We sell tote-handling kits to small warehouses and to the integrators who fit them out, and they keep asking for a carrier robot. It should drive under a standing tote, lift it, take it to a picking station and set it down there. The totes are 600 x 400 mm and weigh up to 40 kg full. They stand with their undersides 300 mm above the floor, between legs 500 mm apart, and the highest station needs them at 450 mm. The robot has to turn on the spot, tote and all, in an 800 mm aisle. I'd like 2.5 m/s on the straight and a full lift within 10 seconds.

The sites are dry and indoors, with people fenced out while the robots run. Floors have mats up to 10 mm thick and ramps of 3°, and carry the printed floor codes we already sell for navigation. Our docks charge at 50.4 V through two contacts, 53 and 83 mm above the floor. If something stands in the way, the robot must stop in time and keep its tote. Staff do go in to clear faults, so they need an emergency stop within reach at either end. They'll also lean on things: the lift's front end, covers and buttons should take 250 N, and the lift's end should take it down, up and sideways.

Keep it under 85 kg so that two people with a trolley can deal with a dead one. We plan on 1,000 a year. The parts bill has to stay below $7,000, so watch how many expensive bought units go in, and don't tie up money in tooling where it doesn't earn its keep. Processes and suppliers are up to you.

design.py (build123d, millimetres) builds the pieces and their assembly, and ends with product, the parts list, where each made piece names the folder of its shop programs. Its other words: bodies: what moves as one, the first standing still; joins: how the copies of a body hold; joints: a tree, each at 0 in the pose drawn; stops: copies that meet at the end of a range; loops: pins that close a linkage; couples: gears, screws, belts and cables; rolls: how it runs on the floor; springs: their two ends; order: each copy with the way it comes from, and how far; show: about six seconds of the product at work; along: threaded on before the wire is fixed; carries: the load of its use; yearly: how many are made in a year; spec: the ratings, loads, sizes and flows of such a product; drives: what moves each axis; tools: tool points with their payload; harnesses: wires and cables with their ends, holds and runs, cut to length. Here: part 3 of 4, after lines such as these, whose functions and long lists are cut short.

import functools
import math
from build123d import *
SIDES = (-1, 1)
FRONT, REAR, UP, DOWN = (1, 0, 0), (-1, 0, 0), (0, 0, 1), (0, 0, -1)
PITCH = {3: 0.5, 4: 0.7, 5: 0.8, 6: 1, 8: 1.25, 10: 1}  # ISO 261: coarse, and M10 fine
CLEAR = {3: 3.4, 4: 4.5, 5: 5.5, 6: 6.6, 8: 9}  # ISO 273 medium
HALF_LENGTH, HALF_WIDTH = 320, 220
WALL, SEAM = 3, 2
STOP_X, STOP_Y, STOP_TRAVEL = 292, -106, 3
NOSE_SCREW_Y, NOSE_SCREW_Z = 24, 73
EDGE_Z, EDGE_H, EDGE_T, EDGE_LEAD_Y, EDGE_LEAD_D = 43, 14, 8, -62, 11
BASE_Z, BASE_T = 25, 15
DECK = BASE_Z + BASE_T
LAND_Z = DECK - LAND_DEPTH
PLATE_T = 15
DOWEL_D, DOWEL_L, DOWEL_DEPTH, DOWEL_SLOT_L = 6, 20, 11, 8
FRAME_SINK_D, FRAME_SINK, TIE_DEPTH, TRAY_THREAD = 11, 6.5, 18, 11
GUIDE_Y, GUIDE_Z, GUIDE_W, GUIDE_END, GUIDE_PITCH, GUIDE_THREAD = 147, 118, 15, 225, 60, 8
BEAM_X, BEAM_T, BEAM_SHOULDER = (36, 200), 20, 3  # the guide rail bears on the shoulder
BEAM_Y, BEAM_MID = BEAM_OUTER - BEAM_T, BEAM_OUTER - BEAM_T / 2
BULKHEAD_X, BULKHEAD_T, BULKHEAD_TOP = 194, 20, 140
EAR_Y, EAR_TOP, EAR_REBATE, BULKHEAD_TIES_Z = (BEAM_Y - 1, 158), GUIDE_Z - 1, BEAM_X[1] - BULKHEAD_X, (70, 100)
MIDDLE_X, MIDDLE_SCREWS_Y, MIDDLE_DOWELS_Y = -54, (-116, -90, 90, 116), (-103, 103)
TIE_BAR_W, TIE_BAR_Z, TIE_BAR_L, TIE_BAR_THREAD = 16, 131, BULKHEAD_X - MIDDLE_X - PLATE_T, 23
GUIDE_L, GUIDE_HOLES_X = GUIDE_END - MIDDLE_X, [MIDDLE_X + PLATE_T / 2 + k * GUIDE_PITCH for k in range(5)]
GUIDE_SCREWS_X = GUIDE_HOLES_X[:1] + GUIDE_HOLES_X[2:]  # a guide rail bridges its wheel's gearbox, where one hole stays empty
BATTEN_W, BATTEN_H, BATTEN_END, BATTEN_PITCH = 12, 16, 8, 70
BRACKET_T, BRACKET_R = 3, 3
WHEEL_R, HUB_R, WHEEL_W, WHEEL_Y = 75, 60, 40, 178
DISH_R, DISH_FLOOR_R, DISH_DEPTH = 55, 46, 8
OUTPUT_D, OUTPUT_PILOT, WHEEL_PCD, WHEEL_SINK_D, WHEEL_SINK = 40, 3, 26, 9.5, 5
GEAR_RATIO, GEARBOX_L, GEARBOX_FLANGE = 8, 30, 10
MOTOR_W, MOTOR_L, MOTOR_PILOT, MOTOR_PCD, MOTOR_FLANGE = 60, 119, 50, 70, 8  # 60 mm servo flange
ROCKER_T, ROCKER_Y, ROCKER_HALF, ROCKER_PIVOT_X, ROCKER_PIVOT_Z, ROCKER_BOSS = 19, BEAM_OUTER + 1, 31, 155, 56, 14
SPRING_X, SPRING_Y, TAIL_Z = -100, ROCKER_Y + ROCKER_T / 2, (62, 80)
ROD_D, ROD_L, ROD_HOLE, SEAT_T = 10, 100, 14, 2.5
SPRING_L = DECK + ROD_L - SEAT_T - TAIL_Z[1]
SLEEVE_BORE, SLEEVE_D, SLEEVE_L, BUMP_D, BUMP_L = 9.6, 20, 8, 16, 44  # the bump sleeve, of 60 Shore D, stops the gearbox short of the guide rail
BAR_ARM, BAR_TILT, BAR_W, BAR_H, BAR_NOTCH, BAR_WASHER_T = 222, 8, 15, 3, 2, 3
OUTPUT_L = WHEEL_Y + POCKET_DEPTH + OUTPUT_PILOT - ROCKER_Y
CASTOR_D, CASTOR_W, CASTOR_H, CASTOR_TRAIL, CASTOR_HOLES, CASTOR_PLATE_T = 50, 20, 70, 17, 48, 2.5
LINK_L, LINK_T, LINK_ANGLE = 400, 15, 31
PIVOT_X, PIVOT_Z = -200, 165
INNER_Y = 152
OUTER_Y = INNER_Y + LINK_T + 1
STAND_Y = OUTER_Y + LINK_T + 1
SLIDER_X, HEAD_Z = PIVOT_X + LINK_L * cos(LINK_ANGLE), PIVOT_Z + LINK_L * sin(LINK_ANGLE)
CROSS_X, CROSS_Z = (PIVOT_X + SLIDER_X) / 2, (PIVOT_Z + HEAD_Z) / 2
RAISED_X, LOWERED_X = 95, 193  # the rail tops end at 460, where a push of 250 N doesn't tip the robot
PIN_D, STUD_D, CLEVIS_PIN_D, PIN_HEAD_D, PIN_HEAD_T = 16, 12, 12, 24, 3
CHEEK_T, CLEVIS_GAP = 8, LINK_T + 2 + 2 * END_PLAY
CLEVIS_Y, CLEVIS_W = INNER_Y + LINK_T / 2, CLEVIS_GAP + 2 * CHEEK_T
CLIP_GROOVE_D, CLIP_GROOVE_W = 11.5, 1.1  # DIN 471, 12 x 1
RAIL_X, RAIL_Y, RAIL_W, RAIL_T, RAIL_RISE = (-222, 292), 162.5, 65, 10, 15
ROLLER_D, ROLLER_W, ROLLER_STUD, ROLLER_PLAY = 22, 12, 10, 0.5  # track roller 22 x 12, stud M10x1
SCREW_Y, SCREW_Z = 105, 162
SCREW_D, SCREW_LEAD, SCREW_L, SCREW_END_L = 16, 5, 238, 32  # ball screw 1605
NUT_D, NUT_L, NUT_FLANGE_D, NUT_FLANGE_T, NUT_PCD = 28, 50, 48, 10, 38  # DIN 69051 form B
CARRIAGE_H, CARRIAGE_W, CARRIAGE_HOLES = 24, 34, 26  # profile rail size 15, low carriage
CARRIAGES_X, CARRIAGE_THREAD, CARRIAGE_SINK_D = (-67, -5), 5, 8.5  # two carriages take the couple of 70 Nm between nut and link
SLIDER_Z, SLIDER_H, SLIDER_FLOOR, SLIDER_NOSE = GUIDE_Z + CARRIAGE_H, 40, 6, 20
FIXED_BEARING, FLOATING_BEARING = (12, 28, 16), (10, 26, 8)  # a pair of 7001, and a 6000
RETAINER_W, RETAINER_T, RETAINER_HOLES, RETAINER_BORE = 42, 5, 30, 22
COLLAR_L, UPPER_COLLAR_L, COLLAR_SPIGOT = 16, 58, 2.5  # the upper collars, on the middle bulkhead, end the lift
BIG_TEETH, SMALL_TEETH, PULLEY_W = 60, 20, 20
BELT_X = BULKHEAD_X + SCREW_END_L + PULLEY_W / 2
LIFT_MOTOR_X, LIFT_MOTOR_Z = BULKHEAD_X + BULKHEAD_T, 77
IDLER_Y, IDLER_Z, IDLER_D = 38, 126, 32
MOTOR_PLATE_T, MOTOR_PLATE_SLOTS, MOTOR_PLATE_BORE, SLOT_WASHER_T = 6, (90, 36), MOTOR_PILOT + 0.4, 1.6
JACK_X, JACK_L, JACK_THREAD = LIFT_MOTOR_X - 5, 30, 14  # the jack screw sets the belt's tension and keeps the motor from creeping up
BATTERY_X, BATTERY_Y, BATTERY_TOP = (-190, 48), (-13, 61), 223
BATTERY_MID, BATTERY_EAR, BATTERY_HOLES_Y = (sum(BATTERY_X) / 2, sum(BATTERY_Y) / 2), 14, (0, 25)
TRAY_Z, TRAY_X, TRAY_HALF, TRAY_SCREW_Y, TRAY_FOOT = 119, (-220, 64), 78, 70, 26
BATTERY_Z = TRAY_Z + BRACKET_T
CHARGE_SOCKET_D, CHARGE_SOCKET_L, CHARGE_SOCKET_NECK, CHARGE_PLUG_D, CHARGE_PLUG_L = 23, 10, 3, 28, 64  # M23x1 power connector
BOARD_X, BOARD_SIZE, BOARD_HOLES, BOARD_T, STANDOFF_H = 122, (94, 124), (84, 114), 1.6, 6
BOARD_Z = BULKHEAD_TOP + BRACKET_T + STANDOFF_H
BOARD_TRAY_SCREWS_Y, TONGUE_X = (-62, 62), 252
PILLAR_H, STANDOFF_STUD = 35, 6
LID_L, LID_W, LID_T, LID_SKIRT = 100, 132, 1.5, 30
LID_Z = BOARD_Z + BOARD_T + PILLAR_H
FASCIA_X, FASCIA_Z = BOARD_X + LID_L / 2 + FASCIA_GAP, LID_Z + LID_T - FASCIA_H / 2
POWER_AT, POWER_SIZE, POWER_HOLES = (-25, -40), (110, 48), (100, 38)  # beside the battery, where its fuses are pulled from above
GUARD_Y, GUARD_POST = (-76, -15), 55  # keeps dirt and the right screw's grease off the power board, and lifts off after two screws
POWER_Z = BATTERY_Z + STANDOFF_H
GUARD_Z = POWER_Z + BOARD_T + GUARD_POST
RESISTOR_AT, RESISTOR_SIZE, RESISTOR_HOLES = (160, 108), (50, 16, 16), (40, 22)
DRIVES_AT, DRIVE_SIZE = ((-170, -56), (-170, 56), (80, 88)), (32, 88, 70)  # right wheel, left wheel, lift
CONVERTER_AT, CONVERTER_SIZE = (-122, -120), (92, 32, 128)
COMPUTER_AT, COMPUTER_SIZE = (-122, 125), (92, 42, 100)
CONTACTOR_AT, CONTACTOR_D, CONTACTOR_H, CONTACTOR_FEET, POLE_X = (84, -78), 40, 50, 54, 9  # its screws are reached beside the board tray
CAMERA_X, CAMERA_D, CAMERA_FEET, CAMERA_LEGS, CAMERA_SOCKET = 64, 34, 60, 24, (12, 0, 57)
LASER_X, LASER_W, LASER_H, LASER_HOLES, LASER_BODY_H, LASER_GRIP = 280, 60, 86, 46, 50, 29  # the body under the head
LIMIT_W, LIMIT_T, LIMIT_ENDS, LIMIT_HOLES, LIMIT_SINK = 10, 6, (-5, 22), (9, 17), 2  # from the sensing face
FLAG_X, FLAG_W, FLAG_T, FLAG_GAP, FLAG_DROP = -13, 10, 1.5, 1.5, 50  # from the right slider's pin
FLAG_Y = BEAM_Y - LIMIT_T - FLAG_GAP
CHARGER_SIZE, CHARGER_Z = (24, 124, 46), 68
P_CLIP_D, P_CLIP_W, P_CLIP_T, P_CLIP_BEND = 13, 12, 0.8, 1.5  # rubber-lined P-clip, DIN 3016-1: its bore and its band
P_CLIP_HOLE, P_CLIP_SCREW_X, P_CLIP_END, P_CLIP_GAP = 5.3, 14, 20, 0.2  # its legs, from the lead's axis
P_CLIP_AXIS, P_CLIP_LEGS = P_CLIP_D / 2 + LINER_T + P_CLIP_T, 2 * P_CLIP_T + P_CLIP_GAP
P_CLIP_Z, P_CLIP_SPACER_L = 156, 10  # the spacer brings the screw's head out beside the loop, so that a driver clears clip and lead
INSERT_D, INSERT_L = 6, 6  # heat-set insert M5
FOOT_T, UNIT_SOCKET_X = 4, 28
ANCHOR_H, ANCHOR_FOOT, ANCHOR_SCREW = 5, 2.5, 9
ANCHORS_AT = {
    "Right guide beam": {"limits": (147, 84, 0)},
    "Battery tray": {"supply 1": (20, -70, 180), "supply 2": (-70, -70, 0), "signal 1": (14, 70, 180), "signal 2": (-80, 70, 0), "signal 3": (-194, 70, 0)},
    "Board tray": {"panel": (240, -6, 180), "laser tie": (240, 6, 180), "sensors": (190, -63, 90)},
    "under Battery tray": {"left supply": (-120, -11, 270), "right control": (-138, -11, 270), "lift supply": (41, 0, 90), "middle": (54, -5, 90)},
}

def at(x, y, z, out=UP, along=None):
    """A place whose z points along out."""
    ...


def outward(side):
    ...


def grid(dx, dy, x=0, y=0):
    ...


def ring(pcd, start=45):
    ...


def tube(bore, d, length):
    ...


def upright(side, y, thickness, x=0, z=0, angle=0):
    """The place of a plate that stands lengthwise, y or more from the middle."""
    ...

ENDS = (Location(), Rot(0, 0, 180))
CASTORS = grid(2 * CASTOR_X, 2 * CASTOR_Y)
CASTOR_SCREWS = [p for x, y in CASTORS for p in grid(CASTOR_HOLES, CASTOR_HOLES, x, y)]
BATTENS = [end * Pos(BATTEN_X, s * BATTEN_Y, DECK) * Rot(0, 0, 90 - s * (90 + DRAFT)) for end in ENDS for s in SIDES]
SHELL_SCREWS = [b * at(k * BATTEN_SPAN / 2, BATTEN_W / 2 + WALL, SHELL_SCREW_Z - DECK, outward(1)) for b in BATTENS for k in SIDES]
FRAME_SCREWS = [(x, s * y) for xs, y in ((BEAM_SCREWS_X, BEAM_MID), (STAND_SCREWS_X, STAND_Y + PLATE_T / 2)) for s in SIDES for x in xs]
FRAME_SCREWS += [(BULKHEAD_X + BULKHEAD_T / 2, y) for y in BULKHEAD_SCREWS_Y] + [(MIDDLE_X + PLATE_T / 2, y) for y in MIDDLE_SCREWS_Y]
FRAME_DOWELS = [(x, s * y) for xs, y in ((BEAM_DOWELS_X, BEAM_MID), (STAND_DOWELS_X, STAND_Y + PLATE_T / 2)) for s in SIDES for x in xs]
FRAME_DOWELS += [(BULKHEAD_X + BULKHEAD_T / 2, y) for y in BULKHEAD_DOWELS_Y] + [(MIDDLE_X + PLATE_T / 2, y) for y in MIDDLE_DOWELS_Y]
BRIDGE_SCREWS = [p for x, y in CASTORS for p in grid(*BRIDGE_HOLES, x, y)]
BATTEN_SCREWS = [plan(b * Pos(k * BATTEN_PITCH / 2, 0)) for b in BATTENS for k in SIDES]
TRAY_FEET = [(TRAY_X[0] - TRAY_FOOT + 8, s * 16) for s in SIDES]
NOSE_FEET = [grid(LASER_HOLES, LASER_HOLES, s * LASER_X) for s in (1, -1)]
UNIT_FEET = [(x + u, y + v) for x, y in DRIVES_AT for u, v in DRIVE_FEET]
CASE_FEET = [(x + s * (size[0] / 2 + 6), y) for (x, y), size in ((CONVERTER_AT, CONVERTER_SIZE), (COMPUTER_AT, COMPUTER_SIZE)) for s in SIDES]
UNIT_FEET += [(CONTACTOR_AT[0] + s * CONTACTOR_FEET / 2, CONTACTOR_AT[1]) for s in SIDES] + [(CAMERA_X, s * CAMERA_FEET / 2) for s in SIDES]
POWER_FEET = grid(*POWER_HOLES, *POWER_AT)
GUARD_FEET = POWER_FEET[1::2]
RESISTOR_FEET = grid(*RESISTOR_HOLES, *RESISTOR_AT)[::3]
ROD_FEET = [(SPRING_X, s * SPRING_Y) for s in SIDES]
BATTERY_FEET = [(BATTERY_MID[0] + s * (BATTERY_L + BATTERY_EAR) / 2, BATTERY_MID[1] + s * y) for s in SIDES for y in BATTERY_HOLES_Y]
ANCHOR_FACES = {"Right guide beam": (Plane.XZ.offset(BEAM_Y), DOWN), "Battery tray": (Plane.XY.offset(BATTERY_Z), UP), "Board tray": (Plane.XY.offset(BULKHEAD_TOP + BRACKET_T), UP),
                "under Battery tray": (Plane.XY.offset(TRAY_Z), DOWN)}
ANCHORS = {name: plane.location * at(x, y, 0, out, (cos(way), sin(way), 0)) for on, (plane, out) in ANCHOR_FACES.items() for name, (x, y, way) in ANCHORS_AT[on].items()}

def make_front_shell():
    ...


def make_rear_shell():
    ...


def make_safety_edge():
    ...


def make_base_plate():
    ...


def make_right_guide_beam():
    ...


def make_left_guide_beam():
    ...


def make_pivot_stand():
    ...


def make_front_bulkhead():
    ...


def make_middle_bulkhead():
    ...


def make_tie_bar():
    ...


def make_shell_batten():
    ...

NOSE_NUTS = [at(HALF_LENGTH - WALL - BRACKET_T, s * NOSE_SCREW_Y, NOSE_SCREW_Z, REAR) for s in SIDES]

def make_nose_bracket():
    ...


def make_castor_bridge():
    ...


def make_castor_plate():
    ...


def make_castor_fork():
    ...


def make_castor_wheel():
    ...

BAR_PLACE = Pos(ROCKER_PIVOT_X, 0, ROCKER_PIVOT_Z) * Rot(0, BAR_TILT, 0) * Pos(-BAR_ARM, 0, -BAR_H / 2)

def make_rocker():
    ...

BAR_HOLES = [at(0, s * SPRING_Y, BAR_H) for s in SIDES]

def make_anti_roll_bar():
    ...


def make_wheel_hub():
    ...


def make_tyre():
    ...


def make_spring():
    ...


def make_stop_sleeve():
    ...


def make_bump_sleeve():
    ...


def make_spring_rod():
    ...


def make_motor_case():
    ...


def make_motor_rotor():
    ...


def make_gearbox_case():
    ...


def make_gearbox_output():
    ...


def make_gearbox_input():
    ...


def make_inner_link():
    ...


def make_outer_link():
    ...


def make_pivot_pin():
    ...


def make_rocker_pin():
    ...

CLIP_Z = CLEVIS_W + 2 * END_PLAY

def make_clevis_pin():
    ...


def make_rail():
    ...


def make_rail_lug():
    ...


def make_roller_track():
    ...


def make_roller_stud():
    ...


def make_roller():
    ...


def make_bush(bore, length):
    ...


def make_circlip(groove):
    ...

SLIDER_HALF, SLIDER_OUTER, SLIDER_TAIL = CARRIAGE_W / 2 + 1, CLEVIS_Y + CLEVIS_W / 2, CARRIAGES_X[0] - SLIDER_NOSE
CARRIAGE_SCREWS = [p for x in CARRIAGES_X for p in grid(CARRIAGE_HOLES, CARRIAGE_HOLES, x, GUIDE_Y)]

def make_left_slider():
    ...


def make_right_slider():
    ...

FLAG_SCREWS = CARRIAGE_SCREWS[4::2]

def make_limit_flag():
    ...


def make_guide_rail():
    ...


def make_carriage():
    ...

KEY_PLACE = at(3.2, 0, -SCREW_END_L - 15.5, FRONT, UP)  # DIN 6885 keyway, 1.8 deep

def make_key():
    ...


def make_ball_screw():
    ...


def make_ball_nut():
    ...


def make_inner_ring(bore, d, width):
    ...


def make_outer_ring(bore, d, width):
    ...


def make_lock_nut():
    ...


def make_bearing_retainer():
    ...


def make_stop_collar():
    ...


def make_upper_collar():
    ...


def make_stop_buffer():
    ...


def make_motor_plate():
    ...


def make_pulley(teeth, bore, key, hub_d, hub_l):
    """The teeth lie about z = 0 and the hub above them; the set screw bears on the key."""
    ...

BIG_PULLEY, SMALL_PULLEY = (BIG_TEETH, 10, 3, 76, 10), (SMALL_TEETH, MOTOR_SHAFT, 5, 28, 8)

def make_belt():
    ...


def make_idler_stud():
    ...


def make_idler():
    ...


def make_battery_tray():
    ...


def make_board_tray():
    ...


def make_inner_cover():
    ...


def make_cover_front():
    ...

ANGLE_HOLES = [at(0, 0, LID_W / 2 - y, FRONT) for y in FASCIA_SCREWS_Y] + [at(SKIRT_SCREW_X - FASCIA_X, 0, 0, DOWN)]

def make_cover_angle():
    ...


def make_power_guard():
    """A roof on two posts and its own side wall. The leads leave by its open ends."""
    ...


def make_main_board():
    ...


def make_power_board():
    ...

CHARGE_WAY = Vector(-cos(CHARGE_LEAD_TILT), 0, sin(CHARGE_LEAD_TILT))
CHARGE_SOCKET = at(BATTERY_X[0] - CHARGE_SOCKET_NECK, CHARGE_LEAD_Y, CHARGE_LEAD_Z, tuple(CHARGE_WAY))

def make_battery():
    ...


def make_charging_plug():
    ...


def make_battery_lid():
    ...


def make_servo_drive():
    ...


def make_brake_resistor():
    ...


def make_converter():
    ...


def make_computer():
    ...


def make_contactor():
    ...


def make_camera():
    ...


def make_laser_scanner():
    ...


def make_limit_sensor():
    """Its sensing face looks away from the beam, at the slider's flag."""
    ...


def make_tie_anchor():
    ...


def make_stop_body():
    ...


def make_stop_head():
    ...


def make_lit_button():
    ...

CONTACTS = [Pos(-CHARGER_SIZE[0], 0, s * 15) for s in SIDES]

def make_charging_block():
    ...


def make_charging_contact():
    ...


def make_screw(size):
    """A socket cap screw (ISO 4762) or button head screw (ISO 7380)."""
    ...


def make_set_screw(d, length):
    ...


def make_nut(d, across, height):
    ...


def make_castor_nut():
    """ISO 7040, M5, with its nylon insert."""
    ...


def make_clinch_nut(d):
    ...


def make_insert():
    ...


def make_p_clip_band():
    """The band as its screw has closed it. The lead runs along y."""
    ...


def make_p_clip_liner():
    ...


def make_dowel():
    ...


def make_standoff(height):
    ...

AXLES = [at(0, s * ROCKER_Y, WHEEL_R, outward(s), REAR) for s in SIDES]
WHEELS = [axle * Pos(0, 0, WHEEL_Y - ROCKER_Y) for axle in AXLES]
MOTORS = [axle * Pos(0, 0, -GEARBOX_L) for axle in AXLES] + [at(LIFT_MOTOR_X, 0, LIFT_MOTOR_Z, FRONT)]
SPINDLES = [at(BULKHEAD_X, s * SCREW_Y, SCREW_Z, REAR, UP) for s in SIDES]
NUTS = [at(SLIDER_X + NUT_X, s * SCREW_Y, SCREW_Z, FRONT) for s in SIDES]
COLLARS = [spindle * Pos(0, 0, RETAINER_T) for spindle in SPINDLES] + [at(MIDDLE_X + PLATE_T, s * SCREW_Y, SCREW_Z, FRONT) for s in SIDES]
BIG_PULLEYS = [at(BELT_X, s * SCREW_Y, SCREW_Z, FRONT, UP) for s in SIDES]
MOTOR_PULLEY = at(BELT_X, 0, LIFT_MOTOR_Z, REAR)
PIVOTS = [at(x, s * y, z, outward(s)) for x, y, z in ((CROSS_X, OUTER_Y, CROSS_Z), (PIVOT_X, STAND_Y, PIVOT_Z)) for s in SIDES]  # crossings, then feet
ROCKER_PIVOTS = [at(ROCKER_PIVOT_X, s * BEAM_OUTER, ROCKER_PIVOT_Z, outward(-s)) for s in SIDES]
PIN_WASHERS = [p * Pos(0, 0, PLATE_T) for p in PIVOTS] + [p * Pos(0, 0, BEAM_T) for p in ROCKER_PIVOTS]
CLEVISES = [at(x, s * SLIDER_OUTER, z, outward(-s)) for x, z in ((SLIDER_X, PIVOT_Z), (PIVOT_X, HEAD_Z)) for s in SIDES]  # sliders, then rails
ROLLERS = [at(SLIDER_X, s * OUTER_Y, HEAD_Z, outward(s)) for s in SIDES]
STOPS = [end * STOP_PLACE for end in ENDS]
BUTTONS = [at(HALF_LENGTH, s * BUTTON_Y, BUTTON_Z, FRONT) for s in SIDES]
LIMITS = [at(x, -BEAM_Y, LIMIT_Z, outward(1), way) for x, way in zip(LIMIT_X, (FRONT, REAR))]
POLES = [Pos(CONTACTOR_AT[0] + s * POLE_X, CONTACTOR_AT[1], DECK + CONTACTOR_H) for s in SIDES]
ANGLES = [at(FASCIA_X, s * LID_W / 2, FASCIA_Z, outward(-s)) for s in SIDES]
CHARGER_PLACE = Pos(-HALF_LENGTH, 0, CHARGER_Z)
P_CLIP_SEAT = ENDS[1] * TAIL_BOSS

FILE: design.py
P_CLIP_PLACE = P_CLIP_SEAT * Pos(-P_CLIP_SCREW_X, 0)
OVER = Rot(180, 0, 0)

# Steel screws and studs without a locking nut have a polyamide locking patch (DIN 267-28)
SCREWS = {
    "Frame screw": ("ISO4762 M6x20", [at(x, y, BASE_Z + FRAME_SINK, DOWN) for x, y in FRAME_SCREWS]),
    "Bulkhead screw": ("ISO4762 M8x30", [at(BULKHEAD_X + BULKHEAD_T, s * BEAM_MID, z, FRONT) for s in SIDES for z in BULKHEAD_TIES_Z]),
    "Tie bar screw": ("ISO7380 M8x35", [at(x, s * SCREW_Y, TIE_BAR_Z, way) for x, way in ((BULKHEAD_X + BULKHEAD_T, FRONT), (MIDDLE_X, REAR)) for s in SIDES]),
    "Bar screw": ("ISO4762 M6x16", [BAR_PLACE * hole * Pos(0, 0, BAR_WASHER_T) for hole in BAR_HOLES]),
    "Batten screw": ("ISO4762 M5x25", [at(x, y, DECK + BATTEN_H) for x, y in BATTEN_SCREWS]),
    "Bridge screw": ("ISO4762 M5x12", [at(x, y, DECK + BRACKET_T) for x, y in BRIDGE_SCREWS]),
    "Castor screw": ("ISO7380 M5x16", [at(x, y, CASTOR_H - CASTOR_PLATE_T, DOWN) for x, y in CASTOR_SCREWS]),
    "Gearbox screw": ("ISO4762 M5x30", [axle * Pos(x, y, ROCKER_T) for axle in AXLES for x, y in ring(MOTOR_PCD)]),
    "Motor screw": ("ISO4762 M5x14", [motor * Pos(x, y, -MOTOR_FLANGE) * OVER for motor in MOTORS for x, y in ring(MOTOR_PCD)]),
    "Wheel screw": ("ISO4762 M5x16", [wheel * Pos(x, y, WHEEL_W - DISH_DEPTH - WHEEL_SINK) for wheel in WHEELS for x, y in ring(WHEEL_PCD, 0)]),
    "Pin screw": ("ISO7380 M6x12", [washer * Pos(0, 0, 2) for washer in PIN_WASHERS]),
    "Guide screw": ("ISO4762 M4x16", [at(x, s * GUIDE_Y, GUIDE_Z + 9.7) for s in SIDES for x in GUIDE_SCREWS_X]),
    "Carriage screw": ("ISO7380 M4x10", [at(SLIDER_X + x, s * y, SLIDER_Z + SLIDER_FLOOR) for s in SIDES for x, y in CARRIAGE_SCREWS if s > 0 or (x, y) not in FLAG_SCREWS]),

    "Flag screw": ("ISO7380 M4x12", [at(SLIDER_X + x, -y, SLIDER_Z + SLIDER_FLOOR + FLAG_T) for x, y in FLAG_SCREWS]),
    "Flange screw": ("ISO4762 M5x20", [nut * Pos(x, y, -NUT_FLANGE_T) * OVER for nut in NUTS for x, y in ring(NUT_PCD)]),
    "Retainer screw": ("ISO7380 M4x12", [spindle * Pos(x, y, RETAINER_T) for spindle in SPINDLES for x, y in grid(RETAINER_HOLES, RETAINER_HOLES)]),
    "Motor plate screw": ("ISO7380 M6x20", [MOTORS[2] * Pos(x, y, MOTOR_PLATE_T + SLOT_WASHER_T) for x, y in grid(*MOTOR_PLATE_SLOTS)]),
    "Unit screw": ("ISO4762 M4x12", [at(x, y, DECK + FOOT_T) for x, y in UNIT_FEET] + [at(x, y, DECK + BRACKET_T) for x, y in NOSE_FEET[1]]),
    "Case screw": ("ISO4762 M4x12", [at(x, y, LAND_Z + FOOT_T) for x, y in CASE_FEET]),
    "Laser screw": ("ISO4762 M4x40", [at(x, y, DECK + BRACKET_T + LASER_GRIP) for x, y in NOSE_FEET[0]]),
    "Tray screw": ("ISO4762 M5x12", [at(x, y, DECK + BRACKET_T) for x, y in TRAY_FEET] + [at(MIDDLE_X + PLATE_T / 2, s * TRAY_SCREW_Y, BATTERY_Z) for s in SIDES]
                   + [at(BULKHEAD_X + BULKHEAD_T / 2, y, BULKHEAD_TOP + BRACKET_T) for y in BOARD_TRAY_SCREWS_Y]),
    "Battery screw": ("ISO7380 M5x10", [at(x, y, BATTERY_Z + FOOT_T) for x, y in BATTERY_FEET]),
    "Terminal screw": ("ISO7380 M4x8", [pole * Pos(0, 0, 0.8) for pole in POLES]),
    "Board screw": ("ISO7380 M3x5", [at(x, y, POWER_Z + BOARD_T) for x, y in POWER_FEET[::2]] + [at(x, y, GUARD_Z + LID_T) for x, y in GUARD_FEET]
                    + [at(x, y, LID_Z + LID_T) for x, y in grid(*BOARD_HOLES, BOARD_X)]),
    "Cover screw": ("ISO7380 M3x5", [angle * hole * Pos(0, 0, LID_T) for hole in ANGLE_HOLES for angle in ANGLES]),
    "Resistor screw": ("ISO4762 M3x8", [at(x, y, DECK + 2) for x, y in RESISTOR_FEET]),
    "Sensor screw": ("ISO7380 M3x10", [limit * Pos(x, 0, LIMIT_T - LIMIT_SINK) for limit in LIMITS for x in LIMIT_HOLES]),
    "Anchor screw": ("ISO7380 M3x5", [anchor * Pos(ANCHOR_SCREW, 0, ANCHOR_FOOT) for anchor in ANCHORS.values()]),
    "Shell screw": ("ISO7380 M4x12", SHELL_SCREWS),
    "Nose screw": ("ISO7380 M4x8", [at(HALF_LENGTH, s * NOSE_SCREW_Y, NOSE_SCREW_Z, FRONT) for s in SIDES]),
    "Charging block screw": ("ISO4762 M4x25", [at(7 - HALF_LENGTH - CHARGER_SIZE[0], s * NOSE_SCREW_Y, NOSE_SCREW_Z, REAR) for s in SIDES]),
    "Cable clamp screw": ("ISO4762 M5x20", [P_CLIP_SEAT * Pos(0, 0, P_CLIP_LEGS + P_CLIP_SPACER_L)]),
}


def screws(name):
    size, places = SCREWS[name]
    return [place * make_screw(size) for place in places]


def placed(piece, places):
    return [place * piece for place in places]


if __name__ == "__main__":
    assembly = Compound(children=[
        Pos(0, 0, BASE_Z) * make_base_plate(),  # Base plate-1
        ENDS[0] * make_front_shell(),  # Front shell-1
        ENDS[1] * make_rear_shell(),  # Rear shell-1
        Pos(0, 0, EDGE_Z) * make_safety_edge(),  # Safety edge-1
        upright(-1, BEAM_Y, BEAM_T) * make_right_guide_beam(),  # Right guide beam-1
        upright(1, BEAM_Y, BEAM_T) * make_left_guide_beam(),  # Left guide beam-1
        *placed(make_pivot_stand(), [upright(s, STAND_Y, PLATE_T) for s in SIDES]),  # Pivot stand
        at(BULKHEAD_X, 0, 0, FRONT) * make_front_bulkhead(),  # Front bulkhead-1
        at(MIDDLE_X, 0, 0, FRONT) * make_middle_bulkhead(),  # Middle bulkhead-1
        *placed(make_tie_bar(), [Pos(BULKHEAD_X - TIE_BAR_L / 2, s * SCREW_Y, TIE_BAR_Z) for s in SIDES]),  # Tie bar
        *placed(make_dowel(), [Pos(x, y, LAND_Z - DOWEL_L / 2) for x, y in FRAME_DOWELS]),  # Dowel
        *placed(make_shell_batten(), BATTENS),  # Shell batten
        *placed(make_nose_bracket(), ENDS),  # Nose bracket
        *placed(make_clinch_nut(4), [end * nut for end in ENDS for nut in NOSE_NUTS]),  # Nose nut
        *placed(make_castor_bridge(), [Pos(x, y) * Rot(0, 0, 90) for x, y in CASTORS]),  # Castor bridge
        *placed(make_castor_plate(), [Pos(x, y, CASTOR_H) for x, y in CASTORS]),  # Castor plate
        *placed(make_castor_fork(), [Pos(x, y, CASTOR_H) for x, y in CASTORS]),  # Castor fork
        *placed(make_castor_wheel(), [at(x - CASTOR_TRAIL, y, CASTOR_D / 2, outward(1)) for x, y in CASTORS]),  # Castor wheel
        *placed(make_castor_nut(), [Pos(x, y, CASTOR_H + BRACKET_T) for x, y in CASTOR_SCREWS]),  # Castor nut
        *placed(make_rocker(), [upright(s, ROCKER_Y, ROCKER_T, 0, WHEEL_R) for s in SIDES]),  # Rocker
        *placed(make_rocker_pin(), ROCKER_PIVOTS),  # Rocker pin
        *placed(make_bush(PIN_D, 17), [p * Pos(0, 0, -1) for p in ROCKER_PIVOTS]),  # Rocker bush
        *placed(make_gearbox_case(), AXLES),  # Gearbox case
        *placed(make_gearbox_output(), AXLES),  # Gearbox output
        *placed(make_gearbox_input(), AXLES),  # Gearbox input
        *placed(make_motor_case(), MOTORS),  # Motor case
        *placed(make_motor_rotor(), MOTORS),  # Motor rotor
        *placed(make_wheel_hub(), WHEELS),  # Wheel hub
        *placed(make_tyre(), WHEELS),  # Tyre
        *placed(make_spring_rod(), [Pos(x, y, DECK) for x, y in ROD_FEET]),  # Spring rod
        *placed(make_spring(), [Pos(x, y, TAIL_Z[1]) for x, y in ROD_FEET]),  # Spring
        *placed(tube(10.5, 30, SEAT_T), [Pos(x, y, DECK + ROD_L - SEAT_T) for x, y in ROD_FEET]),  # Seat washer
        *placed(make_stop_sleeve(), [Pos(x, y, DECK) for x, y in ROD_FEET]),  # Stop sleeve
        *placed(make_bump_sleeve(), [Pos(x, y, DECK + ROD_L - SEAT_T - BUMP_L) for x, y in ROD_FEET]),  # Bump sleeve
        BAR_PLACE * make_anti_roll_bar(),  # Anti roll bar-1
        *placed(tube(6.4, 17, BAR_WASHER_T), [BAR_PLACE * hole for hole in BAR_HOLES]),  # Bar washer
        *placed(make_outer_link(), [upright(s, OUTER_Y, LINK_T, PIVOT_X, PIVOT_Z, LINK_ANGLE) for s in SIDES]),  # Outer link
        *placed(make_inner_link(), [upright(s, INNER_Y, LINK_T, SLIDER_X, PIVOT_Z, 180 - LINK_ANGLE) for s in SIDES]),  # Inner link
        *placed(make_pivot_pin(), PIVOTS),  # Pivot pin
        *placed(make_bush(PIN_D, 12), [p * Pos(0, 0, -1) for p in PIVOTS]),  # Pivot bush
        *placed(tube(PIN_D + 0.2, PIN_HEAD_D, 1), [p * Pos(0, 0, -LINK_T - 2) for p in PIVOTS] + [p * Pos(0, 0, -ROCKER_T - 2) for p in ROCKER_PIVOTS]),  # Thrust washer
        *placed(tube(CLEAR[6], 22, 2), PIN_WASHERS),  # Pin washer
        *placed(make_clevis_pin(), CLEVISES),  # Clevis pin
        *placed(make_bush(CLEVIS_PIN_D, 7), [c * Pos(0, 0, CLEVIS_W / 2) * way * Pos(0, 0, LINK_T / 2) for c in CLEVISES for way in (OVER, Location())]),  # Clevis bush
        *placed(make_circlip(CLIP_GROOVE_D), [c * Pos(0, 0, CLIP_Z + 0.05) for c in CLEVISES]),  # Pin circlip
        *placed(make_rail(), [Pos(0, -RAIL_Y, HEAD_Z + RAIL_RISE), Pos(0, RAIL_Y, HEAD_Z + RAIL_RISE + RAIL_T) * OVER]),  # Rail
        *placed(make_rail_lug(), [upright(s, y, CHEEK_T, PIVOT_X, HEAD_Z) for s in SIDES for y in (SLIDER_OUTER - CLEVIS_W, SLIDER_OUTER - CHEEK_T)]),  # Rail lug
        *placed(make_roller_track(), [upright(s, OUTER_Y - 1 - ROLLER_W, ROLLER_W, (RAISED_X + LOWERED_X) / 2, HEAD_Z) for s in SIDES]),  # Roller track
        *placed(make_roller_stud(), ROLLERS),  # Roller stud
        *placed(make_roller(), ROLLERS),  # Roller
        Pos(SLIDER_X, 0, SLIDER_Z) * make_right_slider(),  # Right slider-1
        Pos(SLIDER_X, 0, SLIDER_Z) * make_left_slider(),  # Left slider-1
        Pos(SLIDER_X + FLAG_X, -FLAG_Y, SLIDER_Z + SLIDER_FLOOR) * Rot(0, 0, 90) * make_limit_flag(),  # Limit flag-1
        *placed(make_guide_rail(), [Pos(0, s * GUIDE_Y, GUIDE_Z) for s in SIDES]),  # Guide rail
        *placed(make_carriage(), [Pos(SLIDER_X + x, s * GUIDE_Y, GUIDE_Z) for s in SIDES for x in CARRIAGES_X]),  # Carriage
        *placed(make_ball_screw(), SPINDLES),  # Ball screw
        *placed(make_key(), [p * KEY_PLACE for p in SPINDLES]),  # Key
        *placed(make_ball_nut(), NUTS),  # Ball nut
        *placed(make_inner_ring(*FIXED_BEARING), [p * OVER for p in SPINDLES]),  # Fixed bearing inner
        *placed(make_outer_ring(*FIXED_BEARING), [p * OVER for p in SPINDLES]),  # Fixed bearing outer
        *placed(make_inner_ring(*FLOATING_BEARING), [p * Pos(0, 0, SCREW_L) for p in SPINDLES]),  # Floating bearing inner
        *placed(make_outer_ring(*FLOATING_BEARING), [p * Pos(0, 0, SCREW_L) for p in SPINDLES]),  # Floating bearing outer
        *placed(make_circlip(9.6), [p * Pos(0, 0, SCREW_L + FLOATING_BEARING[2] + 0.05) for p in SPINDLES]),  # Bearing circlip
        *placed(make_lock_nut(), [p * OVER * Pos(0, 0, FIXED_BEARING[2]) for p in SPINDLES]),  # Lock nut
        *placed(make_bearing_retainer(), SPINDLES),  # Bearing retainer
        *placed(make_stop_collar(), COLLARS[:2]),  # Stop collar
        *placed(make_upper_collar(), COLLARS[2:]),  # Upper collar
        *placed(make_stop_buffer(), [collar * Pos(0, 0, length) for collar, length in zip(COLLARS, 2 * [COLLAR_L] + 2 * [UPPER_COLLAR_L])]),  # Stop buffer
        *placed(make_pulley(*BIG_PULLEY), BIG_PULLEYS),  # Screw pulley
        MOTOR_PULLEY * make_pulley(*SMALL_PULLEY),  # Motor pulley-1
        *placed(make_set_screw(4, 5), [p * at(bore / 2 + 0.4 * key + 5, 0, (PULLEY_W + hub) / 2, FRONT) for p, (_, bore, key, _, hub)
                                    in zip(BIG_PULLEYS + [MOTOR_PULLEY], (BIG_PULLEY, BIG_PULLEY, SMALL_PULLEY))]),  # Set screw
        at(BELT_X, 0, 0, FRONT) * make_belt(),  # Belt-1
        *placed(make_idler_stud(), [at(LIFT_MOTOR_X, s * IDLER_Y, IDLER_Z, FRONT) for s in SIDES]),  # Idler stud
        *placed(make_idler(), [at(BELT_X, s * IDLER_Y, IDLER_Z, FRONT) for s in SIDES]),  # Idler
        MOTORS[2] * make_motor_plate(),  # Motor plate-1
        *placed(tube(6.4, 12, SLOT_WASHER_T), [MOTORS[2] * Pos(x, y, MOTOR_PLATE_T) for x, y in grid(*MOTOR_PLATE_SLOTS)]),  # Slot washer
        Pos(JACK_X, 0, LIFT_MOTOR_Z + MOTOR_W / 2 + JACK_L) * make_set_screw(5, JACK_L),  # Jack screw-1
        Location() * make_battery_tray(),  # Battery tray-1
        *placed(make_clinch_nut(5), [at(x, y, TRAY_Z, DOWN) for x, y in BATTERY_FEET]),  # Battery nut
        Location() * make_battery(),  # Battery-1
        Pos(*BATTERY_MID, BATTERY_TOP) * make_battery_lid(),  # Battery lid-1
        Pos(0, 0, BULKHEAD_TOP) * make_board_tray(),  # Board tray-1
        Pos(BOARD_X, 0, BOARD_Z) * make_main_board(),  # Main board-1
        Pos(*POWER_AT, POWER_Z) * make_power_board(),  # Power board-1
        *placed(make_standoff(STANDOFF_H), [Pos(x, y, BATTERY_Z) for x, y in POWER_FEET] + [Pos(x, y, BOARD_Z - STANDOFF_H) for x, y in grid(*BOARD_HOLES, BOARD_X)]),  # Standoff
        *placed(make_nut(3, 5.5, 2.4), [at(x, y, BULKHEAD_TOP, DOWN) for x, y in grid(*BOARD_HOLES, BOARD_X)]),  # Standoff nut
        *placed(make_standoff(PILLAR_H), [Pos(x, y, BOARD_Z + BOARD_T) for x, y in grid(*BOARD_HOLES, BOARD_X)]),  # Pillar
        Pos(BOARD_X, 0, LID_Z) * Rot(0, 0, 90) * make_inner_cover(),  # Inner cover-1
        at(FASCIA_X, 0, FASCIA_Z, FRONT) * make_cover_front(),  # Cover front-1
        *placed(make_cover_angle(), ANGLES),  # Cover angle
        *placed(make_standoff(GUARD_POST), [Pos(x, y, GUARD_Z - GUARD_POST) for x, y in GUARD_FEET]),  # Guard post
        Pos(POWER_AT[0], 0) * Rot(0, 0, 90) * make_power_guard(),  # Power guard-1
        Pos(*RESISTOR_AT, DECK) * make_brake_resistor(),  # Brake resistor-1
        *placed(make_servo_drive(), [Pos(x, y, DECK) for x, y in DRIVES_AT]),  # Servo drive
        Pos(*CONVERTER_AT, LAND_Z) * make_converter(),  # Converter-1
        Pos(*COMPUTER_AT, LAND_Z) * make_computer(),  # Computer-1
        Pos(*CONTACTOR_AT, DECK) * make_contactor(),  # Contactor-1
        Pos(CAMERA_X, 0, DECK) * make_camera(),  # Camera-1
        Pos(LASER_X, 0, DECK + BRACKET_T) * make_laser_scanner(),  # Laser scanner-1
        *placed(make_limit_sensor(), LIMITS),  # Limit sensor
        *placed(make_tie_anchor(), ANCHORS.values()),  # Tie anchor
        *placed(make_stop_body(), STOPS),  # Stop button body
        *placed(make_stop_head(), STOPS),  # Stop button head
        BUTTONS[0] * make_lit_button(),  # Reset button-1
        BUTTONS[1] * make_lit_button(),  # Power button-1
        *placed(make_nut(16, 19, 2.5), [p * Pos(0, 0, -WALL) * OVER for p in STOPS + BUTTONS]),  # Panel nut
        CHARGER_PLACE * make_charging_block(),  # Charging block-1
        CHARGER_PLACE * CONTACTS[0] * make_charging_contact(),  # Minus contact-1
        CHARGER_PLACE * CONTACTS[1] * make_charging_contact(),  # Plus contact-1
        CHARGE_SOCKET * make_charging_plug(),  # Charging plug-1
        P_CLIP_SEAT * make_insert(),  # Cable clamp insert-1
        P_CLIP_PLACE * make_p_clip_band(),  # Cable clamp band-1
        P_CLIP_PLACE * make_p_clip_liner(),  # Cable clamp liner-1
        P_CLIP_SEAT * Pos(0, 0, P_CLIP_LEGS) * tube(5.3, 10, P_CLIP_SPACER_L),  # Cable clamp spacer-1
        *screws("Frame screw"),  # Frame screw
        *screws("Bulkhead screw"),  # Bulkhead screw
        *screws("Tie bar screw"),  # Tie bar screw
        *screws("Bar screw"),  # Bar screw
        *screws("Batten screw"),  # Batten screw
        *screws("Bridge screw"),  # Bridge screw
        *screws("Castor screw"),  # Castor screw
        *screws("Gearbox screw"),  # Gearbox screw
        *screws("Motor screw"),  # Motor screw
        *screws("Wheel screw"),  # Wheel screw
        *screws("Pin screw"),  # Pin screw
        *screws("Guide screw"),  # Guide screw
        *screws("Carriage screw"),  # Carriage screw
        *screws("Flag screw"),  # Flag screw
        *screws("Flange screw"),  # Flange screw
        *screws("Retainer screw"),  # Retainer screw
        *screws("Motor plate screw"),  # Motor plate screw
        *screws("Unit screw"),  # Unit screw
        *screws("Case screw"),  # Case screw
        *screws("Laser screw"),  # Laser screw
        *screws("Tray screw"),  # Tray screw
        *screws("Battery screw"),  # Battery screw
        *screws("Terminal screw"),  # Terminal screw
        *screws("Board screw"),  # Board screw
        *screws("Cover screw"),  # Cover screw
        *screws("Resistor screw"),  # Resistor screw
        *screws("Sensor screw"),  # Sensor screw
        *screws("Anchor screw"),  # Anchor screw
        *screws("Shell screw"),  # Shell screw
        *screws("Nose screw"),  # Nose screw
        *screws("Charging block screw"),  # Charging block screw
        *screws("Cable clamp screw"),  # Cable clamp screw
    ])


# ---- The product
def made(name, material, finish, **more):
    return {name: {"folder": name.lower().replace(" ", "_"), "material": material, "finish": finish, **more}}


def bought(name, material, finish, grams, *threads, **more):
    return {"bought": name, "material": material, "finish": finish, "grams": grams, **({"threads": list(threads)} if threads else {}), **more}


def thread(male, d, z0, z1, pitch=None, x=0, y=0):
    return {"male": male, "d": d, "pitch": pitch or PITCH[d], "from": [x, y, z0], "to": [x, y, z1]}


def set_screw_thread(teeth, bore, key, hub_d, hub_l):
    return {"male": False, "d": 4, "pitch": PITCH[4], "from": [bore / 2 + 0.4 * key, 0, (PULLEY_W + hub_l) / 2], "to": [hub_d / 2, 0, (PULLEY_W + hub_l) / 2]}


STEEL, STRONG, PIN_STEEL, STAINLESS = "mild steel S235", "structural steel S355", "alloy steel 42CrMo4", "stainless steel 304"
ALUMINIUM, SHEET_ALUMINIUM = "aluminium 6061-T6", "aluminium 5052-H32"
BLUE = "#1c68c0 plastic"
SERVO = "servo motor 60 mm, 48 V 400 W, 1.27 Nm, 3000 rpm, with 24 V spring brake and absolute encoder"
GEARBOX = f"planetary gearbox 60 mm, {GEAR_RATIO}:1, flange output on sealed bearings"
CASTOR = "swivel castor, top plate 60 x 60, 50 x 20 polyurethane on ball bearings, short trail, 50 kg"
GUIDE = f"profile rail and two carriages 15, low, {GUIDE_L} long, 11.4 kN each"
BALL_SCREW = f"ball screw and nut 16 x 5, thread {SCREW_L} long, 13.5 kN, keyed end"
ANGULAR = "sealed angular contact ball bearing pair 7001 DB, 12 x 28 x 16"
TRACK_ROLLER, IDLER = "sealed flanged track roller 22 x 12, flange 28, short stud M10x1 x 15 with locking patch", "smooth belt idler 32 x 18 on ball bearings, M8 stud"
BATTERY = "lithium-ion battery pack 50.4 V 12 Ah with BMS protection, thermistors, 30 A fuse, remote-switched output and switched charging port"
STOP_BUTTON = "short-body emergency stop button 16 mm, 31 mm head, yellow collar, twist release, 2 NC, with leads"
CHARGER = "charging contact block, 2 poles, 60 V 30 A, with cable"
P_CLIP = f"P-clip {P_CLIP_D} mm, band {P_CLIP_W} wide, rubber-lined steel, M5"

PIECES = {
    **made("Base plate", STRONG, "#c4c6c8 paint"), **made("Front shell", "PC-ABS", BLUE), **made("Rear shell", "PC-ABS", BLUE),
    **made("Right guide beam", STEEL, "blackened steel"), **made("Left guide beam", STEEL, "blackened steel"), **made("Pivot stand", STEEL, "blackened steel"),
    **made("Front bulkhead", ALUMINIUM, "black anodised"), **made("Middle bulkhead", ALUMINIUM, "black anodised"),
    **made("Shell batten", ALUMINIUM, "aluminium"), **made("Nose bracket", STEEL, "black paint"), **made("Castor bridge", STEEL, "black paint"),
    **made("Rocker", STEEL, "blackened steel"), **made("Rocker pin", PIN_STEEL, "bright steel"), **made("Wheel hub", ALUMINIUM, "aluminium"),
    **made("Tyre", "rubber NR", "black rubber"), **made("Spring", "spring steel", "blackened steel"), **made("Stop sleeve", "rubber NBR", "black rubber"),
    **made("Bump sleeve", "rubber PU", "black rubber"), **made("Anti roll bar", PIN_STEEL, "blackened steel"),
    **made("Outer link", STRONG, "grey steel"), **made("Inner link", STRONG, "grey steel"),
    **made("Pivot pin", PIN_STEEL, "bright steel"), **made("Clevis pin", PIN_STEEL, "bright steel"),
    **made("Rail", STAINLESS, "stainless steel"), **made("Rail lug", STAINLESS, "stainless steel"), **made("Roller track", STAINLESS, "stainless steel"),
    **made("Right slider", ALUMINIUM, "aluminium"), **made("Left slider", ALUMINIUM, "aluminium"),
    **made("Bearing retainer", STEEL, "zinc steel"), **made("Stop buffer", "rubber NBR", "black rubber"), **made("Motor plate", STEEL, "zinc steel"),
    **made("Stop collar", ALUMINIUM, "aluminium"), **made("Upper collar", ALUMINIUM, "aluminium"), **made("Limit flag", STEEL, "zinc steel"), **made("Power guard", SHEET_ALUMINIUM, "black paint"),
    **made("Battery tray", STEEL, "black paint"), **made("Board tray", STRONG, "black paint"), **made("Inner cover", SHEET_ALUMINIUM, "#5c5a56 paint"),
    **made("Main board", "FR4", "black plastic"), **made("Power board", "FR4", "black plastic"),
    **made("Tie bar", ALUMINIUM, "black anodised"), **made("Cover front", SHEET_ALUMINIUM, "#5c5a56 paint"), **made("Cover angle", STEEL, "zinc steel"),
    **{name: {"bought": size, "finish": "blackened steel"} for name, (size, _) in SCREWS.items()},
    "Dowel": {"bought": f"ISO2338 {DOWEL_D}x{DOWEL_L}"},
    "Set screw": {"bought": "ISO4026 M4x5"}, "Jack screw": {"bought": f"ISO4026 M5x{JACK_L}"},
    "Castor nut": {"bought": "ISO7040 M5"}, "Standoff nut": {"bought": "ISO4032 M3"}, "Slot washer": {"bought": "ISO7089 M6"},
    "Nose nut": {"bought": "CLINCH M4"}, "Battery nut": {"bought": "CLINCH M5"},
    "Safety edge": bought("pressure-sensitive safety edge 14 x 8, 24 V, with 8k2 end resistor", "rubber", "black rubber", 60),
    "Castor plate": bought(CASTOR, "zinc steel", "zinc steel", 100),
    "Castor fork": bought(CASTOR, "zinc steel", "zinc steel", 93),
    "Castor wheel": bought(CASTOR, "polyurethane", "grey plastic", 45),
    "Rocker bush": bought("flanged composite bush 16 x 18 x 17, flange 24", "bronze with PTFE lining", "tin-plated steel", 8),
    "Pivot bush": bought("flanged composite bush 16 x 18 x 12, flange 24", "bronze with PTFE lining", "tin-plated steel", 6),
    "Clevis bush": bought("flanged composite bush 12 x 14 x 7, flange 20", "bronze with PTFE lining", "tin-plated steel", 3),
    "Thrust washer": bought("composite thrust washer 16 x 24 x 1", "bronze with PTFE lining", "tin-plated steel", 2),
    "Pin washer": bought("large washer DIN 440, 6.6 x 22 x 2", "steel", "zinc steel", 5),
    "Bar washer": bought("thick washer DIN 7349, 6.4 x 17 x 3", "steel", "zinc steel", 4.6),
    "Seat washer": bought("large washer ISO 7093, 10.5 x 30 x 2.5", "steel", "zinc steel", 12),
    "Pin circlip": bought("shaft circlip DIN 471 12 x 1, groove 11.5 x 1.1", "spring steel", "blackened steel", 0.5, flexible=True),
    "Bearing circlip": bought("shaft circlip DIN 471 10 x 1, groove 9.6 x 1.1", "spring steel", "blackened steel", 0.4, flexible=True),
    "Spring rod": bought("shoulder screw 10 x 100, M8, ISO 7379, 12.9", "steel", "blackened steel", 76, thread(True, 8, 0, -13)),
    "Motor case": bought(SERVO, "aluminium", "black paint", 1250),
    "Motor rotor": bought(SERVO, "steel", "bright steel", 380),
    "Gearbox case": bought(GEARBOX, "steel", "blackened steel", 680, *[thread(False, 5, z, z + way * GEARBOX_FLANGE, None, x, y) for z, way in ((0, -1), (-GEARBOX_L, 1)) for x, y in ring(MOTOR_PCD)]),

    "Gearbox output": bought(GEARBOX, "steel", "bright steel", 300, *[thread(False, 5, OUTPUT_L, OUTPUT_L - 12, None, x, y) for x, y in ring(WHEEL_PCD, 0)]),
    "Gearbox input": bought(GEARBOX, "steel", "bright steel", 90),
    "Roller stud": bought(TRACK_ROLLER, "bearing steel", "grey steel", 22, thread(True, ROLLER_STUD, 0, LINK_T)),
    "Roller": bought(TRACK_ROLLER, "bearing steel", "blackened steel", 20),
    "Guide rail": bought(GUIDE, "bearing steel", "ground steel", 405),
    "Carriage": bought(GUIDE, "bearing steel", "ground steel", 180, *[thread(False, 4, CARRIAGE_H, CARRIAGE_H - CARRIAGE_THREAD, None, x, y) for x, y in grid(CARRIAGE_HOLES, CARRIAGE_HOLES)]),
    "Ball screw": bought(BALL_SCREW, "bearing steel", "bright steel", 395, thread(True, SCREW_D, 0, SCREW_L, SCREW_LEAD), thread(True, 12, -SCREW_END_L, 2 - FIXED_BEARING[2], 1)),
    "Ball nut": bought(BALL_SCREW, "bearing steel", "grey steel", 220, thread(False, SCREW_D, -NUT_FLANGE_T, NUT_L - NUT_FLANGE_T, SCREW_LEAD)),
    "Fixed bearing inner": bought(ANGULAR, "bearing steel", "bright steel", 15),
    "Fixed bearing outer": bought(ANGULAR, "bearing steel", "bright steel", 31),
    "Floating bearing inner": bought("sealed ball bearing 6000-2RS, 10 x 26 x 8", "bearing steel", "bright steel", 6),
    "Floating bearing outer": bought("sealed ball bearing 6000-2RS, 10 x 26 x 8", "bearing steel", "bright steel", 13),
    "Key": bought("parallel key DIN 6885 A 3 x 3 x 25", "steel C45", "bright steel", 1.7),
    "Lock nut": bought("bearing lock nut M12x1, 19 square, with locking insert", "steel", "blackened steel", 20, thread(False, 12, 0, 14, 1)),
    "Screw pulley": bought("timing pulley HTD 5M, 60 teeth, 15 mm belt, bore 10, keyway, six holes in the web", "aluminium 6061", "aluminium", 445, set_screw_thread(*BIG_PULLEY)),
    "Motor pulley": bought("timing pulley HTD 5M, 20 teeth, 15 mm belt, bore 14, keyway", "aluminium 6061", "aluminium", 38, set_screw_thread(*SMALL_PULLEY)),
    "Belt": bought("timing belt round-tooth 5 mm, 15 wide, endless, 860 long, 172 teeth", "rubber", "black rubber", 44, flexible=True),
    "Idler stud": bought(IDLER, "steel", "zinc steel", 42, thread(True, 8, 0, -16)),
    "Idler": bought(IDLER, "steel", "bright steel", 80),
    "Battery": bought(BATTERY, "aluminium", "black paint", 3800, {"male": True, "d": CHARGE_SOCKET_D, "pitch": 1, "from": list(CHARGE_SOCKET.position),
                                                                  "to": list(CHARGE_SOCKET.position + CHARGE_WAY * CHARGE_SOCKET_L)}),
    "Charging plug": bought("moulded power plug M23, 4 poles, 28 A", "pa6", "black plastic", 30, thread(False, CHARGE_SOCKET_D, 2, CHARGE_SOCKET_L, 1)),
    "Battery lid": bought(BATTERY, "aluminium", "#c4c6c8 paint", 100),
    "Standoff": bought("male-female hexagon standoff M3 x 6 + 6, 5.5 across flats, brass", "brass", "brass", 1.4, thread(True, 3, -0.75, -STANDOFF_STUD), thread(False, 3, STANDOFF_H, 1.5)),
    "Pillar": bought("male-female hexagon standoff M3 x 35 + 6, 5.5 across flats, brass", "brass", "nickel", 7.8, thread(True, 3, -0.75, -STANDOFF_STUD),
                     thread(False, 3, PILLAR_H, PILLAR_H - STANDOFF_STUD)),
    "Guard post": bought("male-female hexagon standoff M3 x 55 + 6, 5.5 across flats, steel", "steel", "zinc steel", 11, thread(True, 3, -0.75, -STANDOFF_STUD),
                         thread(False, 3, GUARD_POST, GUARD_POST - STANDOFF_STUD)),
    "Servo drive": bought("servo drive 24-80 V DC, 10 A, 30 A peak, CANopen, with STO, brake output and braking chopper", "aluminium", "black paint", 320),
    "Brake resistor": bought("aluminium-housed braking resistor 4.7 ohm, 50 W, 1 kJ pulse, with leads", "aluminium", "aluminium", 35),
    "Converter": bought("DC-DC converter 36-72 V to 24 V 120 W", "aluminium", "dark grey paint", 510),
    "Computer": bought("fanless navigation computer 24 V 15 W with CAN and Wi-Fi", "aluminium", "black paint", 600),
    "Contactor": bought("sealed DC contactor 100 V 50 A, coil 24 V 4 W with suppressor", "pbt", "black plastic", 130, *[thread(False, 4, CONTACTOR_H, CONTACTOR_H - 9, None, s * POLE_X) for s in SIDES]),
    "Camera": bought("floor code camera with 120 degree lens and ring light, 24 V 3 W, RS-485", "aluminium", "black paint", 160),
    "Laser scanner": bought("2D obstacle laser scanner 60 x 60 x 86, 24 V 4 W, 4 m, PNP outputs for three fields and ready, 24 V inputs for the field set, with lead", "pc", "black plastic", 250),
    "Limit sensor": bought("flat inductive proximity sensor 27 x 10 x 6, flush, top sensing 3 mm, PNP, 24 V 0.3 W, with lead", "pbt", "black plastic", 5),
    "Tie anchor": bought("screw-down cable tie anchor 19 x 9.5 x 5, M3", "pa6", "black plastic", 0.5),
    "Stop button body": bought(STOP_BUTTON, "pa6", "#e0b020 plastic", 10, thread(True, 16, -0.5, -10, 1)),
    "Stop button head": bought(STOP_BUTTON, "pa6", "#b8281e plastic", 7),
    "Reset button": bought("lit push button 16 mm, momentary, blue lamp 24 V", "pc", "#58b4ff plastic", 12, thread(True, 16, -0.5, -14, 1)),
    "Power button": bought("lit push button 16 mm, latching, white lamp 24 V", "pc", "#eef6f2 plastic", 12, thread(True, 16, -0.5, -14, 1)),
    "Panel nut": bought("hex lock nut M16x1, 19 across flats, 2.5 high", "brass", "nickel", 2.4, thread(False, 16, 0, 2.5, 1)),
    "Charging block": bought(CHARGER, "pa6", "black plastic", 170),
    "Minus contact": bought(CHARGER, "copper", "copper", 55),
    "Plus contact": bought(CHARGER, "copper", "copper", 55),
    "Cable clamp band": bought(P_CLIP, "zinc steel", "zinc steel", 6.1),
    "Cable clamp liner": bought(P_CLIP, "rubber", "black rubber", 1.4),
    "Cable clamp insert": {"bought": f"INSERT M5x{INSERT_L}"},
    "Cable clamp spacer": bought(f"aluminium round spacer M5 x {P_CLIP_SPACER_L}, plain, outside 10", "aluminium", "aluminium", 1.5),
}


def copies(name, *numbers):
    return [f"{name}-{n}" for n in numbers]


def batch(name, count, k=1):
    """The k-th run of so many copies."""
    return copies(name, *range((k - 1) * count + 1, k * count + 1))


def every(name):
    return batch(name, len(SCREWS[name][1]))


def each(k, *names):
    return [f"{name}-{k}" for name in names]


def put(names, way=None, travel=60, **more):
    return {"put": [names] if isinstance(names, str) else names, **({"from": way, "travel": travel} if way else {}), **more}


def anchored(on):
    """The steps that screw a face's tie anchors down."""
    numbers = [list(ANCHORS).index(name) + 1 for name in ANCHORS_AT[on]]
    plane, out = ANCHOR_FACES[on]
    return [put(copies(piece, *numbers), tuple(plane.z_dir * out[2])) for piece in ("Tie anchor", "Anchor screw")]


def hinge(name, on, moves, point, axis=(0, 1, 0), **more):
    return {"name": name, "type": "hinge", "on": on, "moves": moves, "at": point, "axis": axis, **more}


HANDS = ((1, -1, "right"), (2, 1, "left"))
LIFT_RANGE = [SLIDER_X - LOWERED_X, SLIDER_X - RAISED_X]
TAIL_ARM = ROCKER_PIVOT_X - SPRING_X
ROCKER_RANGE = [-math.degrees((TAIL_Z[0] - DECK - SLEEVE_L) / (TAIL_ARM + SLEEVE_D / 2)), math.degrees((SPRING_L - BUMP_L) / (TAIL_ARM + BUMP_D / 2))]
SLIDER_SCREWS = (every("Carriage screw")[:6] + every("Flag screw"), every("Carriage screw")[6:])
bodies, joins, joints, stops, loops, couples, springs = {"frame": ["Base plate-1"]}, [], [], [], [], [], []

for k, s, hand in HANDS:
    rocker, wheel, rotor, slider, inner, outer, rail, roller, spindle, idler = (
        f"{hand} {name}" for name in ("rocker", "wheel", "wheel rotor", "slider", "inner link", "outer link", "rail", "roller", "screw", "idler"))
    lift = "lift" if k == 1 else slider
    bodies |= {
        rocker: each(k, "Rocker", "Rocker bush", "Gearbox case", "Motor case", "Bar washer", "Bar screw") + batch("Gearbox screw", 4, k) + batch("Motor screw", 4, k),
        wheel: each(k, "Wheel hub", "Tyre", "Gearbox output") + batch("Wheel screw", 4, k),
        rotor: each(k, "Motor rotor", "Gearbox input"),
        slider: [f"{hand.title()} slider-1"] + each(k, "Ball nut", "Clevis pin", "Pin circlip") + batch("Carriage", 2, k) + SLIDER_SCREWS[k - 1] + batch("Flange screw", 4, k),
        inner: each(k, "Inner link", "Pivot bush") + batch("Clevis bush", 2, k) + batch("Clevis bush", 2, k + 2),
        outer: each(k, "Outer link", "Pivot pin", "Thrust washer", "Pin washer", "Pin screw", "Roller stud") + each(k + 2, "Pivot bush"),
        rail: each(k, "Rail", "Roller track") + batch("Rail lug", 2, k) + each(k + 2, "Clevis pin", "Pin circlip"),
        roller: each(k, "Roller"),
        spindle: each(k, "Ball screw", "Fixed bearing inner", "Floating bearing inner", "Bearing circlip", "Lock nut", "Key", "Screw pulley", "Set screw"),
        idler: each(k, "Idler"),
    }
    joins += [[f"Tyre-{k}", f"Wheel hub-{k}", "overmould"], [f"Rocker bush-{k}", f"Rocker-{k}", "press"], [f"Pivot bush-{k + 2}", f"Outer link-{k}", "press"],
              [f"Stop collar-{k}", f"Bearing retainer-{k}", "glue"], [f"Upper collar-{k}", "Middle bulkhead-1", "glue"], [f"Bump sleeve-{k}", f"Spring rod-{k}", "press"],
              [f"Stop sleeve-{k}", f"Spring rod-{k}", "press"]]
    joins += [[f"Stop buffer-{k}", f"Stop collar-{k}", "glue"], [f"Stop buffer-{k + 2}", f"Upper collar-{k}", "glue"]]
    joins += [[bush, f"Inner link-{k}", "press"] for bush in bodies[inner][1:]]
    joins += [[piece, f"Rail-{k}", "weld"] for piece in bodies[rail][1:4]]  # TIG fillets outside the fork and round the track's ends, clear of links and roller
    joints += [
        hinge(rocker, "frame", rocker, (ROCKER_PIVOT_X, s * SPRING_Y, ROCKER_PIVOT_Z), range=ROCKER_RANGE),
        hinge(wheel, rocker, wheel, (0, s * (WHEEL_Y + WHEEL_W / 2), WHEEL_R)),
        hinge(rotor, rocker, rotor, (0, s * (ROCKER_Y - GEARBOX_L), WHEEL_R)),
        {"name": lift, "type": "slide", "on": "frame", "moves": slider, "at": (SLIDER_X, s * GUIDE_Y, GUIDE_Z + 10), "axis": REAR, "range": LIFT_RANGE},
        hinge(f"{hand} foot", slider, inner, (SLIDER_X, s * CLEVIS_Y, PIVOT_Z)),
        hinge(f"{hand} pivot", "frame", outer, (PIVOT_X, s * (OUTER_Y + LINK_T / 2), PIVOT_Z)),
        hinge(f"{hand} lug", inner, rail, (PIVOT_X, s * CLEVIS_Y, HEAD_Z)),
        hinge(roller, outer, roller, (SLIDER_X, s * CLEVIS_Y, HEAD_Z)),
        hinge(spindle, "frame", spindle, (BULKHEAD_X, s * SCREW_Y, SCREW_Z), FRONT),
        hinge(idler, "frame", idler, (BELT_X, s * IDLER_Y, IDLER_Z), FRONT),
    ]
    loops += [{"between": [inner, outer], "at": (CROSS_X, s * CLEVIS_Y, CROSS_Z), "axis": (0, 1, 0)},
              {"between": [rail, roller], "type": "slot", "along": FRONT, "at": (SLIDER_X, s * CLEVIS_Y, HEAD_Z), "axis": (0, 1, 0)}]
    stops += [{"joint": lift, "at": end, "between": [f"Ball nut-{k}", f"Stop buffer-{k + 2 * n}"]} for n, end in enumerate(LIFT_RANGE)]
    stops += [{"joint": rocker, "at": end, "between": each(k, "Rocker", sleeve)} for sleeve, end in zip(("Stop sleeve", "Bump sleeve"), ROCKER_RANGE)]
    couples += [{"follows": rotor, "drive": wheel, "ratio": GEAR_RATIO, "between": each(k, "Gearbox input", "Gearbox output"), "unit": True}]
    springs += [{"copy": f"Spring-{k}", "from": [rocker, (SPRING_X, s * SPRING_Y, TAIL_Z[1])], "to": ["frame", (SPRING_X, s * SPRING_Y, TAIL_Z[1] + SPRING_L)]}]

# When one rocker moves without the other, the anti-roll bar bends in an S and twists: 7 N at the wheel for each mm, beside 12 from the wheel's own spring
springs += [{"copy": "Anti roll bar-1", **{end: [f"{hand} rocker", tuple((BAR_PLACE * Pos(0, s * SPRING_Y, BAR_H / 2)).position)] for end, (_, s, hand) in zip(("from", "to"), HANDS)}}]
bodies["right slider"] += ["Limit flag-1"]
bodies["lift rotor"] = ["Motor rotor-3", "Motor pulley-1", "Set screw-3"]
joints += [hinge("lift rotor", "frame", "lift rotor", (LIFT_MOTOR_X, 0, LIFT_MOTOR_Z), FRONT)]
couples += [{"follows": "right screw", "drive": "lift", "ratio": 360 / SCREW_LEAD, "between": ["Ball screw-1", "Ball nut-1"], "unit": True},
            {"follows": "lift rotor", "drive": "right screw", "between": ["Motor pulley-1", "Screw pulley-1"], "belt": "Belt-1"},
            {"follows": "left screw", "drive": "right screw", "between": ["Screw pulley-2", "Screw pulley-1"], "belt": "Belt-1"},
            {"follows": "left slider", "drive": "left screw", "ratio": SCREW_LEAD / 360, "between": ["Ball nut-2", "Ball screw-2"], "unit": True}]
# The belt isn't crossed: the idlers turn the other way because its back runs on them
couples += [{"follows": f"{hand} idler", "drive": "right screw", "between": [f"Idler-{k}", "Screw pulley-1"], "belt": "Belt-1", "crossed": True} for k, _, hand in HANDS]
for k, (x, y) in enumerate(CASTORS, 1):
    bodies |= {f"castor fork {k}": each(k, "Castor fork"), f"castor wheel {k}": each(k, "Castor wheel")}
    joints += [hinge(f"castor swivel {k}", "frame", f"castor fork {k}", (x, y, CASTOR_H - 8), UP),
               hinge(f"castor wheel {k}", f"castor fork {k}", f"castor wheel {k}", (x - CASTOR_TRAIL, y, CASTOR_D / 2))]
joins += [[dowel, "Base plate-1", "press"] for dowel in batch("Dowel", len(FRAME_DOWELS))] + [["Safety edge-1", "Front shell-1", "glue"]]
joins += [[nut, f"Nose bracket-{k}", "press"] for k in (1, 2) for nut in batch("Nose nut", 2, k)] + [[nut, "Battery tray-1", "press"] for nut in batch("Battery nut", 4)]
joins += [["Cable clamp insert-1", "Rear shell-1", "press"]]  # pressed in hot, flush with its boss, so that the clip bears on the brass
for k, name in ((1, "front stop"), (2, "rear stop")):
    bodies[name] = each(k, "Stop button head")
    joints += [{"name": name, "type": "slide", "on": "frame", "moves": name, "at": tuple(STOPS[k - 1].position), "axis": tuple(-Plane(STOPS[k - 1]).z_dir), "range": [0, STOP_TRAVEL],
                "holds_by": each(k, "Stop button head", "Stop button body")}]

# Frame, drive units and castors
order = [put("Base plate-1"), put(batch("Dowel", len(FRAME_DOWELS)), UP), put(each(1, "Right guide beam", "Left guide beam") + batch("Pivot stand", 2), UP),
         put(every("Frame screw")[:-8], DOWN), *[put(pieces, path=[(0, 30, 0), (0, 0, 100)]) for pieces in (batch("Limit sensor", 2), every("Sensor screw"))], *anchored("Right guide beam")]
